**Kick-off: wooden storage chest for bedrooms**

Our bedroom customers ask for somewhere to keep blankets, clothes and toys that also serves as an occasional seat. We want a floor-standing wooden chest with a hinged lid, sold at a middle price. Cost matters, but it must feel sound for years. Plan for 600 a year, in batches.

**Size and mass**
- It stands at the foot of a 900 mm wide single bed and must not be wider than the bed. Shut, it may be 600 mm deep and 650 mm high at most.
- It holds at least 160 litres and 40 kg.
- Empty, it weighs no more than 28 kg, so that two people can carry it upstairs.
- Its underside stands at least 25 mm off the floor, away from damp and mops.

**Use and safety**
- A 113 kg adult may sit anywhere on the shut lid.
- Children will use it. Let go anywhere between 50 mm open and 60 degrees, the lid may drop no more than 12 mm.
- Fully open, the lid stays up by itself, even when any support has worn out. It takes a push of 150 N on its front edge.
- A child who climbs in must get air and get out: at least 1,300 mm² of openings with the lid shut, and no more than 45 N at the lid's middle to raise it.

**Surroundings and looks**
- Heated winters and damp summers, roughly 30 to 70 percent humidity, must not split it or jam the lid.
- Natural marks in the wood are welcome. Open holes in the front are not.

**Making it**
We are a small furniture works: saws, planers, presses, lathe, CNC router, boring and sanding machines, edge bander, spray room and an upholstery bench. Our suppliers cover timber, sheet materials, glass, textiles, metalwork and furniture fittings.

**Design reasoning**

## What the lid and the humidity ask

A plain box carries the sitter and the contents easily. The harder demands are a heavy lid that must not fall on a child, and wide wooden panels that change size with the seasons.

The bed sets the width, so I take 890 mm over lid and base. Both stand 17.5 mm beyond the walls all round, which gives fingers a grip without a handle. With 20 mm panels the inside is 815 x 465 x 480 mm, or 182 litres. The outside is 890 x 540 x 552 mm.

## Choosing a board that two people can carry

The panels take about 44 litres of timber at 20 mm, the feet and lid battens about 2 more. Pine at 500 kg/m³ makes that 23 kg, and about 24 kg with fittings. Chipboard panels at 18 mm and 680 kg/m³ would bring the chest to about 29 kg, over the limit, and their moulded edges would need lipping. Oak at 700 kg/m³ would weigh 32 kg in timber alone. So it is edge-glued pine from 60 mm staves, one thickness for all six panels.

A sitter at the lid's middle, taken by the end walls alone, bends it with 1,110 N x 0.815 m / 4 = 226 N m. Across 540 x 20 mm that is about 6 MPa, against 24 MPa for ordinary structural pine. The front and back walls take a share too.

## Letting the wood move

Between 30 and 70 percent humidity, pine goes from about 6 to 13 percent moisture. Built midway, it moves 3.5 points either way, at some 0.3 percent a point. So I allow 1.1 percent of swelling across the grain and almost none along it. The grain runs level in all four walls, so they grow in height together and their corners can be glued. Each corner has four 8 x 35 mm dowels. Front and back cover the end grain of the end walls.

Base and lid swell from front to back, where the end walls and battens do not lengthen. Glue there would set the wood against itself over some 6 mm. Instead, screws hold the middle in round holes, and those further out run in slots under washer heads. The furthest base screw is 242.5 mm from the middle and needs 2.7 mm; its slot gives 4.5 mm each way. Two battens on the same principle keep the lid from cupping.

The feet lie with their grain along the base's, so they are glued as well as screwed.

## A lid that stays where it is let go

With battens and fittings the lid weighs about 5.3 kg. Its centre lies 257 mm ahead of the hinge pins, so it turns with 5.3 x 9.81 x 0.257 = 13.4 N m when level.

| Option | What happens | Verdict |
|---|---|---|
| Pair of folding friction stays | hold about 6 N m of the 13.4 | lid falls |
| Plain gas stays, 50 N | about 11.2 N m when shut | lid falls near the rim |
| Plain gas stays, strong enough to balance the shut lid | about 76 N each on an 88 mm arm | lid no longer rests shut, and rises by itself further up |
| Gas stays, 50 N, each with a 30 N friction brake | gas carries most of the weight, brakes hold the difference | chosen |

The gas force rises to an estimated 64 N when shut: 2 x 64 x 0.088 = 11.2 N m. The brakes add 2 x 30 x 0.088 = 5.3 N m either way, more than the 2.2 N m left over. At 60 degrees the gas exceeds the lid by about 2.7 N m and the brakes hold 4.9. Above about 73 degrees the lid rises by itself.

Raising the shut lid takes (13.4 − 11.2 + 5.3) / 0.257 = 29 N at its middle. There is no latch. Each tube keeps 16 mm from the end wall, so a finger is not caught there.

## Stopping the open lid

The stays could be the stop, but when open they act on an arm of only 47 mm. A 150 N push on the lid's edge makes 150 x 0.527 = 79 N m, or about 840 N in each stay. Webbing straps act on 187 mm. With gas and lid weight added, each pulls (79 + 6.5) / (2 x 0.187) = 230 N. I use the straps, and the stays keep about 7 mm of stroke in hand at both ends.

The straps, 480 mm between eyelets, stop the lid at 94.5 degrees. Its balance point is near 87, so it stays up without gas. The rear overhang is then still 8 mm from the back wall.

## Hinges, air and the back wall

Three half-surface hinges have one leaf under the lid and one on the outside of the back wall. They need no mortises and go on whole. The back wall is 2 mm lower than the others, so the lid's leaves lie on it and the gap between them lets in air.

That gives (815 − 3 x 60) x 2 = 1,270 mm², 30 short of the target. Two hinges would give 1,390 mm², but the third carries the lid's back edge at mid-length under a sitter. I keep it, and a 35 mm bore high in each end wall makes up for it with another 2 x 962 = 1,924 mm². The bores have eased rims and lie toward the front, clear of straps and stays.

## Pieces and how they are made

At 600 a year no special tooling pays. The router, simple jigs and stock fittings do the work.

| Piece | Material | Process | What it asks of the shape |
|---|---|---|---|
| Base, lid | edge-glued pine | routed from below, turned over for the edge | one profile for both: 12 mm radius above, 2 mm below |
| Front, back | edge-glued pine | routed from both sides, lower edge drilled in a jig | 14 mm dowel bores leave 6 mm of wood |
| End walls | edge-glued pine | routed outline and air bore, end and edge holes in a jig | a mirrored pair, for the fittings |
| Knot plugs | pine offcut | routed discs | side grain in the face, 0.2 mm smaller than the bore |
| Feet | planed pine strip | crosscut, drilled in a jig | one section |
| Battens | planed pine strip | routed in one set-up | slots along the length |

All get clear varnish, with glue faces left bare. Loose knots in the front are bored out at 35 mm and plugged flush; the two plugs move to wherever a panel needs them.

Bought: beech dowels, zinc-plated screws, hinges, stays with ball brackets, polyester straps and felt pads.

## Order of assembly

1. Glue the plugs into the front and the dowels into the end walls.
2. Join back, ends and front. Screw on the base while the glue is wet, which squares the box.
3. Glue and screw on the feet, then stick on the pads.
4. On the bench, fit hinges, stay brackets, battens and straps under the lid.
5. Lay the lid on the rim and screw the hinges to the back from behind.
6. Prop the lid at 104 degrees, where the stays are fully out, and screw their plates to the end walls. Ease it forward and fix the straps.

## Check against the brief

| Target | Verdict |
|---|---|
| 900 x 600 x 650 mm | met: 890 x 540 x 552 |
| 160 litres | met: 182, less a little for fittings |
| 40 kg of contents | met by calculation: at the middle of the 535 mm between the feet, 400 N x 0.535 m / 4 = 54 N m, or 1.5 MPa in the base against 24 |
| 28 kg | met by calculation: about 24 |
| 25 mm off the floor | met: 32, with the pads |
| 113 kg sitter | met by calculation: about 6 MPa in the lid |
| Drop of 12 mm at most | to be tested; the balance says it holds |
| Stays up with worn supports | met, but narrowly: it stops 7 degrees past balance, and with dead stays about 3 N on the lid's edge (1.7 N m / 0.527 m) would shut it. Stays that let the lid sink must be replaced at once |
| 150 N on the open lid | missed: the free-standing chest tips first, at about 40 N empty and 130 N with 40 kg inside. The stop itself is to be tested: 230 N a strap, against an estimated 550 N for its screws |
| 1,300 mm² of air | met: 3,194, of which 1,270 along the back and 1,924 through the end walls |
| 45 N to raise the lid | to be tested: 29 N calculated |
| Humidity | met for 1.1 percent swelling, so for panels built at 9 to 10 percent moisture: 2.7 mm needed, 4.5 given. The lid lies on top of the walls, with nothing to jam in |
| No open holes in the front | met: plugs glued in flush |
| Sound for years | not shown: hinges, stays and straps need a repeated opening test on a whole chest |
| 600 a year, middle price | no special tools; not costed: suppliers' prices and shop times must be added up before release |

Weak spots:
- An empty chest with its lid open tips backwards at about 40 N on the lid's edge (43 N m from its own weight / 1.05 m), long before the straps are fully loaded. Brackets must tie the front feet to the floor and hold (150 x 1.05 − 43) / 0.47 = 244 N between them, at the cost of screw holes in the floor.
- The open lid reaches about 50 mm behind the base, so the chest cannot stand tight against a wall, or against a bed higher than about 510 mm. The floor brackets must be placed to keep that gap.
- The hinge line can pinch a finger. A flexible cover must keep fingers out at every angle; its shape has to be worked out and tried, and if it closes the air gap, the end walls still let in enough.
- The lid's balance rests on the stays' ratings, so those need checking first.

To the buyer: the model that follows shows the chest without the floor brackets and the hinge cover. Both protect children, so it cannot be released until they are drawn and tried. Would your customers accept screws in a bedroom floor?

design.py (build123d, millimetres) builds the pieces and their assembly, and ends with product, the parts list, where each made piece names the folder of its shop programs. Its other words: bodies: what moves as one, the first standing still; joins: how the copies of a body hold; joints: a tree, each at 0 in the pose drawn; holds_by: the pair that keeps a setting, or hand, or load; stops: copies that meet at the end of a range; loops: pins that close a linkage; order: each copy with the way it comes from, and how far; show: about six seconds of the product at work; slings: cloth or cord fast to two bodies; carries: the load of its use; yearly: how many are made in a year; spec: the ratings, loads, sizes and flows of such a product.

FILE: design.py
"""Pine blanket chest: six edge-glued panels on four block feet, with a hinged lid on two gas stays and two check straps."""
from math import acos, degrees, pi

from build123d import *


# Panels: joined boards, edge-glued from 60 mm pine staves that run along each panel's x; each is drawn as one solid
PANEL = 20
WIDTH, DEPTH = 890, 540  # lid and base
BOX_W, BOX_D, WALL_H = 855, 505, 480  # outside of the four walls
END_L = BOX_D - 2 * PANEL
NOSE_R, EASE_R = 12, 2  # moulded edge of lid and base; eased edges
PLUG_D = 35
PLUG_T, PLUG_PLAY = 8, 0.2
PLUG_AT = [(-214, 201), (-203, -118)]  # from the middle of the front wall
AIR_D, AIR_AT = 35, (-150, 190)  # air bore, from the middle of each end wall
FOOT_L, FOOT_W, FOOT_H, FOOT_R, FOOT_INSET = 150, 60, 30, 1, 10
PAD_L, PAD_W, PAD_T = 70, 50, 2
BATTEN_L, BATTEN_W, BATTEN_T, BATTEN_X = 430, 45, 20, 200

# Dowels on the 32 mm system
DOWEL_D, DOWEL_L, DOWEL_IN_FACE, DOWEL_PITCH, DOWELS = 8, 35, 13, 128, 4
GLUE_PLAY = 0.1
FACE_BORE, END_BORE = DOWEL_IN_FACE + 1, DOWEL_L - DOWEL_IN_FACE + 1

# Wood screws: countersunk in feet and fittings, with washer heads in base, battens and straps
SCREW_D, FOOT_SCREW, FITTING_SCREW = 4, 45, 18
HEAD_D, BASE_SCREW, BATTEN_SCREW, STRAP_SCREW = 11, 40, 30, 18
PILOT_D, FACE_PILOT, EDGE_PILOT = 2.6, 16, 26
CLEAR_D, SINK_D = 4.5, 9
SUNK = SINK_D / 2 - SCREW_D  # countersunk heads lie this far under the wood
SEAT_W, SEAT_DEPTH = 12, 4  # flat seats, on which the washer heads slide
SLOT_W, SLOT_PLAY = 5, 4  # slots let base and lid swell each way across their grain
BASE_PITCH, FOOT_PITCH, BATTEN_PITCH = 160, 90, 180
WALL_SCREWS, END_SCREWS = 4, 3  # up through the base into each long wall and each end wall

# Half-surface hinges 60 x 60 x 2 with riveted pins: one leaf under the lid, one on the outside of the back wall
HINGE_L, LEAF_W, LEAF_T, KNUCKLE_R, KNUCKLES = 60, 30, 2, 4, 5
HINGE_PIN_D, HINGE_PLAY = 4, 0.1
HINGES, HINGE_PITCH, LEAF_HOLES, LEAF_HOLE_PITCH, LEAF_HOLE_OUT = 3, 310, 3, 21, 20
PIN_OFF = KNUCKLE_R + 0.5  # the leaves are swaged, so that the knuckles clear lid and wall
BACK_H = WALL_H - LEAF_T  # the lid's leaves lie on the back wall; the gap between them airs the box

# Free-stop gas stays 6/15 with ball sockets, their wall plates and lid brackets
STAY_OPEN, STAY_STROKE, GAS_FORCE, BRAKE_FORCE = 375, 150, 50, 30
TUBE_D, TUBE_L, ROD_D, ROD_L, STAY_PLAY = 15, 186, 6, 175, 0.1
SOCKET_D, SOCKET_L, SOCKET_LIP, SHANK_D = 13, 18, 2, 10
BALL_D, BALL_OUT, NECK_D, SHOULDER_D = 8, 9, 5, 10  # ball studs DIN 71803
BRACKET_L, BRACKET_W, BRACKET_H, BRACKET_T, BRACKET_PITCH = 48, 20, 24, 3, 32
PLATE_D, PLATE_HOLES, PLATE_CIRCLE = 46, 3, 32
BRACKET_AHEAD, PLATE_AHEAD, PLATE_BELOW = 95, 150, 245  # the balls, from the hinge pins
STAY_OFF_WALL = 24  # leaves a finger 13 mm or more between stay and wall or plate

# Check straps of webbing stop the lid; each end turns about its screw on an eyelet
STRAP_L, STRAP_W, STRAP_T, STRAP_TAIL = 480, 25, 2, 15  # between the eyelets; the tails stand beyond them
LID_TIE_AHEAD, TIE_OFF_WALL, WALL_TIE_AHEAD, WALL_TIE_BELOW = 285, 45, 320, 45  # the screws, from the hinge pins and the end wall
LOOP_R, STRAP_BEND = 12, 5  # as they hang under the shut lid

# Levels and centre lines
BASE_Z = PAD_T + FOOT_H
WALL_Z = BASE_Z + PANEL + WALL_H / 2
BACK_Z = WALL_Z - LEAF_T / 2
LID_Z = WALL_Z + WALL_H / 2  # the lid lies on the front and end walls
END_X, WALL_Y = (BOX_W - PANEL) / 2, (BOX_D - PANEL) / 2
PIN_Y, PIN_Z = BOX_D / 2 + PIN_OFF, LID_Z - PIN_OFF
INSIDE_X = END_X - PANEL / 2
STAY_X = INSIDE_X - STAY_OFF_WALL
BRACKET_X = STAY_X - BALL_OUT - BRACKET_T - BRACKET_W / 2
SIDES = (-1, 1)


def row(count, pitch, middle=0):
    return [middle + (i - (count - 1) / 2) * pitch for i in range(count)]


# Hole patterns, shared by the pieces that they join
DOWEL_ZS = row(DOWELS, DOWEL_PITCH)
DOWEL_AT = [(s * END_X, z) for s in SIDES for z in DOWEL_ZS]
BACK_DOWEL_AT = [(x, z + WALL_Z - BACK_Z) for x, z in DOWEL_AT]
WALL_SCREW_XS, END_SCREW_YS = row(WALL_SCREWS, BASE_PITCH), row(END_SCREWS, BASE_PITCH)
BASE_HOLES = [(s * END_X, 0) for s in SIDES]
BASE_SLOTS = [(x, s * WALL_Y) for s in SIDES for x in WALL_SCREW_XS] + [(s * END_X, y) for s in SIDES for y in END_SCREW_YS if y]
FOOT_AT = [(s * ((BOX_W - FOOT_L) / 2 - FOOT_INSET), t * (BOX_D - FOOT_W) / 2) for t in SIDES for s in SIDES]
FOOT_HOLE_XS = [s * FOOT_PITCH / 2 for s in SIDES]
FOOT_SCREWS = [(x + hole, y) for x, y in FOOT_AT for hole in FOOT_HOLE_XS]
BATTEN_SLOTS = [(s * BATTEN_PITCH, 0) for s in SIDES]
BATTEN_SCREWS = [(s * BATTEN_X, y) for s in SIDES for y in (-BATTEN_PITCH, 0, BATTEN_PITCH)]
HINGE_XS = row(HINGES, HINGE_PITCH)
HINGE_SCREW_XS = [x for middle in HINGE_XS for x in row(LEAF_HOLES, LEAF_HOLE_PITCH, middle)]
LID_LEAF_SCREWS = [(x, PIN_Y - LEAF_HOLE_OUT) for x in HINGE_SCREW_XS]
WALL_LEAF_SCREWS = [(x, PIN_Z - LEAF_HOLE_OUT - BACK_Z) for x in HINGE_SCREW_XS]
BRACKET_SCREWS = [(s * BRACKET_X, y) for s in SIDES for y in row(2, BRACKET_PITCH, PIN_Y - BRACKET_AHEAD)]
PLATE_PATTERN = PolarLocations(PLATE_CIRCLE / 2, PLATE_HOLES, start_angle=-90)
PLATE_SCREWS = [(PIN_Y - PLATE_AHEAD + at.position.X, PIN_Z - PLATE_BELOW - WALL_Z + at.position.Y) for at in PLATE_PATTERN]
LID_STRAP_SCREWS = [(s * (INSIDE_X - TIE_OFF_WALL), PIN_Y - LID_TIE_AHEAD) for s in SIDES]
WALL_STRAP_SCREW = (PIN_Y - WALL_TIE_AHEAD, PIN_Z - WALL_TIE_BELOW - WALL_Z)
END_PILOTS = [*PLATE_SCREWS, WALL_STRAP_SCREW]
LID_PILOTS = BATTEN_SCREWS + LID_LEAF_SCREWS + BRACKET_SCREWS + LID_STRAP_SCREWS

# The lid opens until the straps are taut, at about 95 degrees
PIVOT = Vector(0, PIN_Y, PIN_Z)
LID_TIE, WALL_TIE = Vector(0, -LID_TIE_AHEAD, PIN_OFF), Vector(0, -WALL_TIE_AHEAD, -WALL_TIE_BELOW)
TIE_COS = (LID_TIE.length**2 + WALL_TIE.length**2 + TIE_OFF_WALL**2 - STRAP_L**2) / (2 * LID_TIE.length * WALL_TIE.length)
LID_OPEN = degrees(acos(TIE_COS)) - LID_TIE.get_angle(WALL_TIE)

LID_BALL = Vector(0, PIN_Y - BRACKET_AHEAD, LID_Z - BRACKET_H)
WALL_BALL = Vector(0, PIN_Y - PLATE_AHEAD, PIN_Z - PLATE_BELOW)
STAY_LINE = WALL_BALL - LID_BALL
OPEN_LINE = (WALL_BALL - PIVOT).rotate(Axis.X, LID_OPEN) - (LID_BALL - PIVOT)  # as seen from the open lid
STAY_TRAVEL, STAY_SWING = OPEN_LINE.length - STAY_LINE.length, STAY_LINE.get_angle(OPEN_LINE)

ON_FLOOR = (Align.CENTER, Align.CENTER, Align.MIN)
UNDER_FLOOR = (Align.CENTER, Align.CENTER, Align.MAX)
UP = Rot(180, 0, 0)


def screw_slot(thickness):
    """A slot along x with a flat seat, entered from z = 0, as a tool to subtract."""
    with BuildPart() as tool:
        with BuildSketch():
            SlotCenterToCenter(2 * SLOT_PLAY, SEAT_W)
        extrude(amount=SEAT_DEPTH)
        with BuildSketch():
            SlotCenterToCenter(2 * SLOT_PLAY, SLOT_W)
        extrude(amount=thickness)
    return tool.part


def moulded_panel():
    """The blank of lid and base, with its underside on z = 0."""
    with BuildPart() as panel:
        Box(WIDTH, DEPTH, PANEL, align=ON_FLOOR)
        fillet(panel.edges().group_by(Axis.Z)[-1], NOSE_R)
        fillet(panel.edges().group_by(Axis.Z)[0], EASE_R)
    return panel.part


def make_lid():
    with BuildPart() as lid:
        add(moulded_panel())
        with Locations(*LID_PILOTS):
            Hole(PILOT_D / 2, FACE_PILOT)
    return lid.part


def make_base():
    with BuildPart() as base:
        add(moulded_panel())
        with Locations(*BASE_HOLES), Locations(UP):
            CounterBoreHole(CLEAR_D / 2, SEAT_W / 2, SEAT_DEPTH)
        with Locations(*BASE_SLOTS):
            add(screw_slot(PANEL), rotation=(0, 0, 90), mode=Mode.SUBTRACT)
        with Locations(*FOOT_SCREWS):
            Hole(PILOT_D / 2, FACE_PILOT)
    return base.part


def long_wall(outside, height, dowels):
    """The blank of front and back, upright about its middle; outside is the side in y that faces the room."""
    with BuildPart() as wall:
        Box(BOX_W, PANEL, height)
        rim = wall.edges().filter_by(Axis.X).group_by(Axis.Z)[-1]
        corners = [edge for edge in wall.edges().filter_by(Axis.Z) if edge.center().Y * outside > 0]
        fillet(rim + corners, EASE_R)
        with Locations(Plane.XZ.offset(outside * PANEL / 2)), Locations(*dowels):
            Hole(DOWEL_D / 2, FACE_BORE)
        with Locations(*[(x, 0, -height / 2) for x in WALL_SCREW_XS]):
            Hole(PILOT_D / 2, EDGE_PILOT)
    return wall.part


def make_front_wall():
    with BuildPart() as wall:
        add(long_wall(-1, WALL_H, DOWEL_AT))
        with Locations(Plane.XZ.offset(PANEL / 2)), Locations(*PLUG_AT):
            Hole(PLUG_D / 2, PLUG_T)
    return wall.part


def make_back_wall():
    with BuildPart() as wall:
        add(long_wall(1, BACK_H, BACK_DOWEL_AT))
        with Locations(Plane.XZ.offset(-PANEL / 2)), Locations(*WALL_LEAF_SCREWS):
            Hole(PILOT_D / 2, FACE_PILOT)
    return wall.part


def end_wall(inside):
    """An end wall, upright about its middle with the back at +x; inside is the side in y that carries stay and strap."""
    with BuildPart() as wall:
        Box(END_L, PANEL, WALL_H)
        fillet(wall.edges().filter_by(Axis.X).group_by(Axis.Z)[-1], EASE_R)
        with Locations(Plane.XZ), Locations(AIR_AT):
            Hole(AIR_D / 2, PANEL)
        fillet([edge for edge in wall.edges().filter_by(GeomType.CIRCLE) if edge.length > AIR_D], EASE_R)
        with Locations(Plane.YZ), Locations(*[(0, z, s * END_L / 2) for s in SIDES for z in DOWEL_ZS]):
            Hole(DOWEL_D / 2, END_BORE)
        with Locations(*[(x, 0, -WALL_H / 2) for x in END_SCREW_YS]):
            Hole(PILOT_D / 2, EDGE_PILOT)
        with Locations(Plane.XZ.offset(-inside * PANEL / 2)), Locations(*END_PILOTS):
            Hole(PILOT_D / 2, FACE_PILOT)
    return wall.part


def make_left_wall():
    return end_wall(-1)


def make_right_wall():
    return end_wall(1)


def make_knot_plug():
    with BuildPart() as plug:
        Cylinder((PLUG_D - PLUG_PLAY) / 2, PLUG_T, align=UNDER_FLOOR)
    return plug.part


def make_foot():
    with BuildPart() as foot:
        Box(FOOT_L, FOOT_W, FOOT_H, align=ON_FLOOR)
        fillet(foot.edges().filter_by(Axis.X), FOOT_R)
        with Locations(UP), Locations(*[(x, 0) for x in FOOT_HOLE_XS]):
            CounterSinkHole(CLEAR_D / 2, SINK_D / 2, counter_sink_angle=90)
    return foot.part


def make_batten():  # keeps the lid flat
    with BuildPart() as batten:
        Box(BATTEN_L, BATTEN_W, BATTEN_T, align=ON_FLOOR)
        fillet(batten.edges().group_by(Axis.Z)[0], EASE_R)
        with Locations(UP):
            CounterBoreHole(CLEAR_D / 2, SEAT_W / 2, SEAT_DEPTH)
        with Locations(*BATTEN_SLOTS):
            add(screw_slot(BATTEN_T), mode=Mode.SUBTRACT)
    return batten.part


# Bought pieces
def make_dowel():  # its flutes hold the glue; drawn plain and that much thinner
    with BuildPart() as dowel:
        Cylinder((DOWEL_D - GLUE_PLAY) / 2, DOWEL_L, rotation=(90, 0, 0))
        chamfer(dowel.edges().filter_by(GeomType.CIRCLE), 1)
    return dowel.part


def make_screw(length):
    d = SCREW_D
    with BuildPart() as screw:
        with BuildSketch(Plane.XZ):
            Polygon((0, 0), (0, -length), (d / 2, 1.2 * d - length), (d / 2, -d / 2), (d, 0), align=None)
        revolve(axis=Axis.Z)
    return screw.part


def make_washer_screw(length):
    d = SCREW_D
    with BuildPart() as screw:
        with BuildSketch(Plane.XZ):
            Polygon((0, 3), (0, -length), (d / 2, 1.2 * d - length), (d / 2, 0), (HEAD_D / 2, 0), (HEAD_D / 2, 1), (d, 1), (d - 1, 3), align=None)
        revolve(axis=Axis.Z)
    return screw.part


def hinge_leaf(notches, bore):
    """A hinge leaf that lies toward -y from its pin, with the wood above it; the notches take the other leaf's knuckles."""
    pitch = HINGE_L / KNUCKLES
    with BuildPart() as leaf:
        with BuildSketch(Plane.YZ):
            Circle(KNUCKLE_R)
            with Locations((-LEAF_W / 2, PIN_OFF - LEAF_T / 2)):
                Rectangle(LEAF_W, LEAF_T)
            Circle(bore / 2, mode=Mode.SUBTRACT)
        extrude(amount=HINGE_L / 2, both=True)
        with GridLocations(2 * pitch, 0, notches, 1):
            Box(pitch + 2 * HINGE_PLAY, 2 * PIN_OFF + 1, 2 * PIN_OFF, mode=Mode.SUBTRACT)
        with Locations(Pos(0, -LEAF_HOLE_OUT, PIN_OFF - LEAF_T) * UP), GridLocations(LEAF_HOLE_PITCH, 0, LEAF_HOLES, 1):
            CounterSinkHole(CLEAR_D / 2, SCREW_D, counter_sink_angle=90)
    return leaf.part


def make_lid_leaf():
    return hinge_leaf(KNUCKLES // 2 + 1, HINGE_PIN_D + HINGE_PLAY)


def make_wall_leaf():
    with BuildPart() as leaf:
        add(hinge_leaf(KNUCKLES // 2, HINGE_PIN_D))
        Cylinder(HINGE_PIN_D / 2, HINGE_L, rotation=(0, 90, 0))
    return leaf.part


def stay_socket():
    """The ball socket at either end of a stay: its mouth looks toward +x, the stay lies along z."""
    with BuildPart() as socket:
        Sphere(SOCKET_D / 2)
        Cylinder(SHANK_D / 2, SOCKET_L, align=ON_FLOOR)
        Sphere((BALL_D + STAY_PLAY) / 2, mode=Mode.SUBTRACT)
        with Locations((SOCKET_LIP, 0, 0)):
            Box(SOCKET_D, SOCKET_D, SOCKET_D, align=(Align.MIN, Align.CENTER, Align.CENTER), mode=Mode.SUBTRACT)
    return socket.part


def make_stay_tube():
    with BuildPart() as tube:
        add(stay_socket())
        with Locations((0, 0, SOCKET_L)):
            Cylinder(TUBE_D / 2, TUBE_L, align=ON_FLOOR)
        with Locations((0, 0, SOCKET_L + TUBE_L)):
            Hole((ROD_D + STAY_PLAY) / 2, ROD_L)
    return tube.part


def make_stay_rod():
    with BuildPart() as rod:
        add(stay_socket())
        with Locations((0, 0, SOCKET_L)):
            Cylinder(ROD_D / 2, ROD_L, align=ON_FLOOR)
    return rod.part


def ball_stud(reach):
    """A stud that stands on z = 0, with the middle of its ball at z = reach."""
    with BuildPart() as stud:
        Cylinder(SHOULDER_D / 2, reach - BALL_OUT + 1, align=ON_FLOOR)
        Cylinder(NECK_D / 2, reach, align=ON_FLOOR)
        with Locations((0, 0, reach)):
            Sphere(BALL_D / 2)
    return stud.part


def make_stay_bracket():
    """An angle about the middle of its foot; its stud points away from the screws, toward the end wall."""
    upright = Plane.YZ.offset(BRACKET_W / 2)
    with BuildPart() as bracket:
        Box(BRACKET_W, BRACKET_L, BRACKET_T, align=ON_FLOOR)
        with BuildSketch(upright):
            Rectangle(BRACKET_L, BRACKET_T, align=(Align.CENTER, Align.MIN))
            Polygon((-BRACKET_L / 2, BRACKET_T), (BRACKET_L / 2, BRACKET_T), (SOCKET_D / 2, BRACKET_H), (-SOCKET_D / 2, BRACKET_H), align=None)
            with Locations((0, BRACKET_H)):
                Circle(SOCKET_D / 2)
        extrude(amount=BRACKET_T)
        with Locations((0, 0, BRACKET_T)), GridLocations(0, BRACKET_PITCH, 1, 2):
            CounterSinkHole(CLEAR_D / 2, SCREW_D, counter_sink_angle=90)
        with Locations(upright), Locations((0, BRACKET_H, BRACKET_T)):
            add(ball_stud(BALL_OUT))
    return bracket.part


def make_stay_plate():
    with BuildPart() as plate:
        Cylinder(PLATE_D / 2, BRACKET_T, align=ON_FLOOR)
        with Locations((0, 0, BRACKET_T)), Locations(*PLATE_PATTERN):
            CounterSinkHole(CLEAR_D / 2, SCREW_D, counter_sink_angle=90)
        add(ball_stud(STAY_OFF_WALL))
    return plate.part


def make_strap(back):
    """As it hangs in the shut chest, from the end wall at x = 0 to the lid at z = 0."""
    drop, lean = PIN_OFF + WALL_TIE_BELOW, back * (WALL_TIE_AHEAD - LID_TIE_AHEAD)
    leg, top = STRAP_T / 2 + 2 * LOOP_R, -STRAP_T / 2 - STRAP_BEND
    under_lid = TIE_OFF_WALL - leg - STRAP_BEND + pi * STRAP_BEND / 2
    low = (top - drop + under_lid + pi * LOOP_R - STRAP_L) / 2
    with BuildPart() as strap:
        with BuildSketch(Plane((leg, 0, low)), Plane((leg, lean, top))):
            Rectangle(STRAP_T, STRAP_W)
        loft()
        lower, upper = strap.faces().filter_by(Plane.XY).sort_by(Axis.Z)
        revolve(lower, Axis((leg - LOOP_R, 0, low), (0, 1, 0)), 180)
        revolve(upper, Axis((leg + STRAP_BEND, 0, top), (0, 1, 0)), 90)
        extrude(strap.faces().sort_by(Axis.X)[-1], TIE_OFF_WALL + STRAP_TAIL - leg - STRAP_BEND)
        extrude(strap.faces().filter_by(Plane.XY).sort_by(Axis.Z)[0], STRAP_TAIL - drop - low)
        with Locations((TIE_OFF_WALL, lean, 0), Pos(0, 0, -drop) * Rot(0, 90, 0)):
            Hole(CLEAR_D / 2, STRAP_T)
    return strap.part


def make_floor_pad():
    with BuildPart() as pad:
        with BuildSketch():
            RectangleRounded(PAD_L, PAD_W, 5)
        extrude(amount=PAD_T)
    return pad.part


if __name__ == "__main__":
    plug, foot, batten, dowel = make_knot_plug(), make_foot(), make_batten(), make_dowel()
    wall_leaf, lid_leaf, pad = make_wall_leaf(), make_lid_leaf(), make_floor_pad()
    tube, rod, bracket, plate = make_stay_tube(), make_stay_rod(), make_stay_bracket(), make_stay_plate()
    foot_screw, fitting_screw = make_screw(FOOT_SCREW), make_screw(FITTING_SCREW)
    base_screw, batten_screw, strap_screw = (make_washer_screw(length) for length in (BASE_SCREW, BATTEN_SCREW, STRAP_SCREW))
    dowel_y = END_L / 2 + DOWEL_IN_FACE - DOWEL_L / 2

    assembly = Compound(children=[
        Pos(0, 0, BASE_Z) * make_base(),  # Base-1
        Pos(0, -WALL_Y, WALL_Z) * make_front_wall(),  # Front wall-1
        Pos(0, WALL_Y, BACK_Z) * make_back_wall(),  # Back wall-1
        Pos(-END_X, 0, WALL_Z) * Rot(0, 0, 90) * make_left_wall(),  # Left wall-1
        Pos(END_X, 0, WALL_Z) * Rot(0, 0, 90) * make_right_wall(),  # Right wall-1
        Pos(0, 0, LID_Z) * make_lid(),  # Lid-1
        *[Pos(x, -BOX_D / 2, WALL_Z + z) * Rot(90, 0, 0) * plug for x, z in PLUG_AT],  # Knot plug
        *[Pos(x, y, PAD_T) * foot for x, y in FOOT_AT],  # Foot
        *[Pos(s * BATTEN_X, 0, LID_Z - BATTEN_T) * Rot(0, 0, 90) * batten for s in SIDES],  # Batten
        *[Pos(s * END_X, t * dowel_y, WALL_Z + z) * dowel for s in SIDES for t in SIDES for z in DOWEL_ZS],  # Dowel
        *[Pos(x, y, BASE_Z + SEAT_DEPTH) * UP * base_screw for x, y in BASE_HOLES + BASE_SLOTS],  # Base screw
        *[Pos(x, y, PAD_T + SUNK) * UP * foot_screw for x, y in FOOT_SCREWS],  # Foot screw
        *[Pos(x, y, LID_Z - BATTEN_T + SEAT_DEPTH) * UP * batten_screw for x, y in BATTEN_SCREWS],  # Batten screw
        *[Pos(x, PIN_Y, PIN_Z) * Rot(90, 0, 0) * wall_leaf for x in HINGE_XS],  # Wall leaf
        *[Pos(x, PIN_Y, PIN_Z) * lid_leaf for x in HINGE_XS],  # Lid leaf
        *[Plane(WALL_BALL + (s * INSIDE_X, 0, 0), (0, -s, 0), (-s, 0, 0)).location * plate for s in SIDES],  # Stay plate
        *[Plane((s * BRACKET_X, LID_BALL.Y, LID_Z), (s, 0, 0), (0, 0, -1)).location * bracket for s in SIDES],  # Stay bracket
        *[Pos(s * (INSIDE_X - BRACKET_T), y, WALL_Z + z) * Rot(0, -90 * s, 0) * fitting_screw for s in SIDES for y, z in PLATE_SCREWS],  # Fitting screw
        *[Pos(x, y, LID_Z - BRACKET_T) * UP * fitting_screw for x, y in BRACKET_SCREWS],  # Fitting screw
        *[Pos(x, y, LID_Z - LEAF_T) * UP * fitting_screw for x, y in LID_LEAF_SCREWS],  # Fitting screw
        *[Pos(x, BOX_D / 2 + LEAF_T, BACK_Z + z) * Rot(-90, 0, 0) * fitting_screw for x, z in WALL_LEAF_SCREWS],  # Fitting screw
        *[Plane(LID_BALL + (s * STAY_X, 0, 0), (-s, 0, 0), STAY_LINE).location * tube for s in SIDES],  # Stay tube
        *[Plane(WALL_BALL + (s * STAY_X, 0, 0), (s, 0, 0), -STAY_LINE).location * rod for s in SIDES],  # Stay rod
        Pos(-INSIDE_X, PIN_Y - WALL_TIE_AHEAD, LID_Z) * make_strap(1),  # Left strap-1
        Pos(INSIDE_X, PIN_Y - WALL_TIE_AHEAD, LID_Z) * Rot(0, 0, 180) * make_strap(-1),  # Right strap-1
        *[Pos(x, y, LID_Z - STRAP_T) * UP * strap_screw for x, y in LID_STRAP_SCREWS],  # Strap screw
        *[Pos(PIVOT + WALL_TIE + (s * (INSIDE_X - STRAP_T), 0, 0)) * Rot(0, -90 * s, 0) * strap_screw for s in SIDES],  # Strap screw
        *[Pos(x, y, 0) * pad for x, y in FOOT_AT],  # Floor pad
    ])


def copies(name, first, last):
    return [f"{name}-{n}" for n in range(first, last + 1)]


def put(names, way, travel=60):
    return {"put": names, "from": way, "travel": travel}


def washer_screw(length):
    return {"bought": f"washer-head wood screw {SCREW_D} x {length}, head {HEAD_D}", "material": "bolt steel 23MnB4", "finish": "zinc steel",
            "threads": [{"male": True, "d": SCREW_D, "pitch": -1.8, "from": (0, 0, 0), "to": (0, 0, -length)}]}


ABOVE, BELOW, FRONT, BACK = (0, 0, 1), (0, 0, -1), (0, -1, 0), (0, 1, 0)
FITTING = {"material": "mild steel S235", "finish": "zinc steel"}
HINGE = {"bought": f"half-surface hinge {HINGE_L} x {2 * LEAF_W} x {LEAF_T}, riveted pin", **FITTING}
# Gas and brake are sealed in the stay. In N m, shut and at 60 degrees: lid 13.4 and 6.1, gas 11.2 and 8.8, brakes 5.3 and 4.9
STAY = {"bought": f"free-stop gas stay {ROD_D}/{TUBE_D} on ball brackets, {STAY_OPEN} long, stroke {STAY_STROKE}, {GAS_FORCE} N, with {BRAKE_FORCE} N friction brake"}
STRAP = {"bought": f"lid check strap, polyester webbing {STRAP_W} wide, eyelets {STRAP_L} apart", "material": "webbing", "finish": "beige fabric", "grams": 20}
STRAPS = ["Left strap-1", "Right strap-1"]
STAYS = [(1, "left", -1), (2, "right", 1)]
LID_SCREWS = copies("Batten screw", 1, 6) + copies("Fitting screw", 7, 19) + copies("Strap screw", 1, 2)

product = {
    "name": "Pine blanket chest",
    "yearly": 600,
    "pieces": {
        **{name: {"folder": name.lower().replace(" ", "_"), "material": "pine", "finish": "pine"}
           for name in ("Base", "Front wall", "Back wall", "Left wall", "Right wall", "Lid", "Knot plug", "Foot", "Batten")},
        "Dowel": {"bought": f"fluted beech dowel {DOWEL_D} x {DOWEL_L}", "material": "beech", "finish": "beech"},
        "Base screw": washer_screw(BASE_SCREW),
        "Batten screw": washer_screw(BATTEN_SCREW),
        "Strap screw": washer_screw(STRAP_SCREW),
        "Foot screw": {"bought": f"WOOD {SCREW_D}x{FOOT_SCREW}"},
        "Fitting screw": {"bought": f"WOOD {SCREW_D}x{FITTING_SCREW}"},
        "Wall leaf": HINGE,
        "Lid leaf": HINGE,
        "Stay tube": {**STAY, "material": "mild steel S235", "finish": "grey paint", "grams": 85},
        "Stay rod": {**STAY, "material": "steel C45", "finish": "chrome", "grams": 50},
        "Stay bracket": {**STAY, **FITTING},
        "Stay plate": {**STAY, **FITTING},
        "Left strap": STRAP,  # one article, drawn as it hangs at either end
        "Right strap": STRAP,
        "Floor pad": {"bought": f"self-adhesive felt pad {PAD_L} x {PAD_W}", "material": "felt", "finish": "brown felt"},
    },
    "bodies": {
        "box": ["Base-1"],
        "lid": ["Lid-1", *copies("Batten", 1, 2), *copies("Stay bracket", 1, 2), *copies("Lid leaf", 1, HINGES), *LID_SCREWS],
        **{f"{side} tube": [f"Stay tube-{n}"] for n, side, _ in STAYS},
        **{f"{side} rod": [f"Stay rod-{n}"] for n, side, _ in STAYS},
    },
    "joins": [
        *[[dowel, wall, "glue"] for wall, first in (("Left wall-1", 1), ("Right wall-1", 9)) for dowel in copies("Dowel", first, first + 7)],
        *[[dowel, wall, "glue"] for wall, first in (("Front wall-1", 1), ("Back wall-1", 5), ("Front wall-1", 9), ("Back wall-1", 13))
          for dowel in copies("Dowel", first, first + 3)],
        *[[name, "Front wall-1", "glue"] for name in copies("Knot plug", 1, 2)],
        *[[foot, "Base-1", "glue"] for foot in copies("Foot", 1, 4)],
        *[[pad, foot, "glue"] for pad, foot in zip(copies("Floor pad", 1, 4), copies("Foot", 1, 4))],
    ],
    "joints": [
        {"name": "lid", "type": "hinge", "on": "box", "moves": "lid", "at": PIVOT, "axis": (-1, 0, 0), "range": [0, LID_OPEN]},
        *[{"name": f"{side} socket", "type": "hinge", "on": "lid", "moves": f"{side} tube", "at": LID_BALL + (s * STAY_X, 0, 0),
           "axis": (1, 0, 0), "range": [0, STAY_SWING]} for _, side, s in STAYS],
        *[{"name": f"{side} stroke", "type": "slide", "on": f"{side} tube", "moves": f"{side} rod", "at": WALL_BALL + (s * STAY_X, 0, 0),
           "axis": STAY_LINE.normalized(), "range": [0, STAY_TRAVEL], "holds_by": [f"Stay rod-{n}", f"Stay tube-{n}"]} for n, side, s in STAYS],
    ],
    "loops": [{"type": "ball", "between": [f"{side} rod", "box"], "at": WALL_BALL + (s * STAY_X, 0, 0), "axis": (1, 0, 0)} for _, side, s in STAYS],
    "slings": [[strap, "box", "lid"] for strap in STRAPS],
    "stops": [{"joint": "lid", "at": 0, "between": ["Lid-1", f"{side} wall-1"]} for side in ("Front", "Left", "Right")],
    "order": [
        {"group": "front", "steps": [{"put": ["Front wall-1"]}, put(copies("Knot plug", 1, 2), FRONT)]},
        *[{"group": f"{side} end", "steps": [
            {"put": [f"{side.title()} wall-1"]},
            put(copies("Dowel", 8 * n - 7, 8 * n - 4), FRONT),
            put(copies("Dowel", 8 * n - 3, 8 * n), BACK)]} for n, side, _ in STAYS],
        {"put": ["Back wall-1"]},
        put(["@left end"], FRONT),
        put(["@right end"], FRONT),
        put(["@front"], FRONT),
        put(["Base-1"], BELOW),  # it squares the walls while their glue is wet
        put(copies("Base screw", 1, 14) + copies("Foot", 1, 4), BELOW),
        put(copies("Foot screw", 1, 8) + copies("Floor pad", 1, 4), BELOW),
        {"group": "lid", "steps": [
            {"put": ["Lid-1"]},
            *[put([f"Lid leaf-{n}", f"Wall leaf-{n}"], BELOW) for n in range(1, HINGES + 1)],
            *[put([f"Stay {part}-{n}" for part in ("bracket", "tube", "rod", "plate")], BELOW) for n, _, _ in STAYS],
            put(copies("Batten", 1, 2) + STRAPS, BELOW),
            put(LID_SCREWS, BELOW)]},
        put(["@lid"], ABOVE, WALL_H),
        put(copies("Fitting screw", 20, 28), BACK),  # the hinges, whole, with the lid lying on the rim
        # With the lid propped open and the stays fully out, their plates and then the straps are screwed to the end walls
        *[{"put": [*copies("Fitting screw", 3 * n - 2, 3 * n), f"Strap screw-{n + 2}"], "path": [(-100 * s, 0, 0), (0, 0, WALL_H)]} for n, _, s in STAYS],
    ],
    "show": [{"move": {"left stroke": share * STAY_TRAVEL}, "seconds": 1.2} for share in (0.5, 0.5, 1, 1, 0)],
    "carries": [{"on": ["Lid-1"], "newtons": 1110}, {"on": ["Base-1"], "newtons": 400}],  # a sitter, on the shut lid only; the contents
    "spec": {"size": [WIDTH, DEPTH, LID_Z + PANEL], "grams": 24000, "loads": [{"joint": "lid", "newtons": 150}]},
}
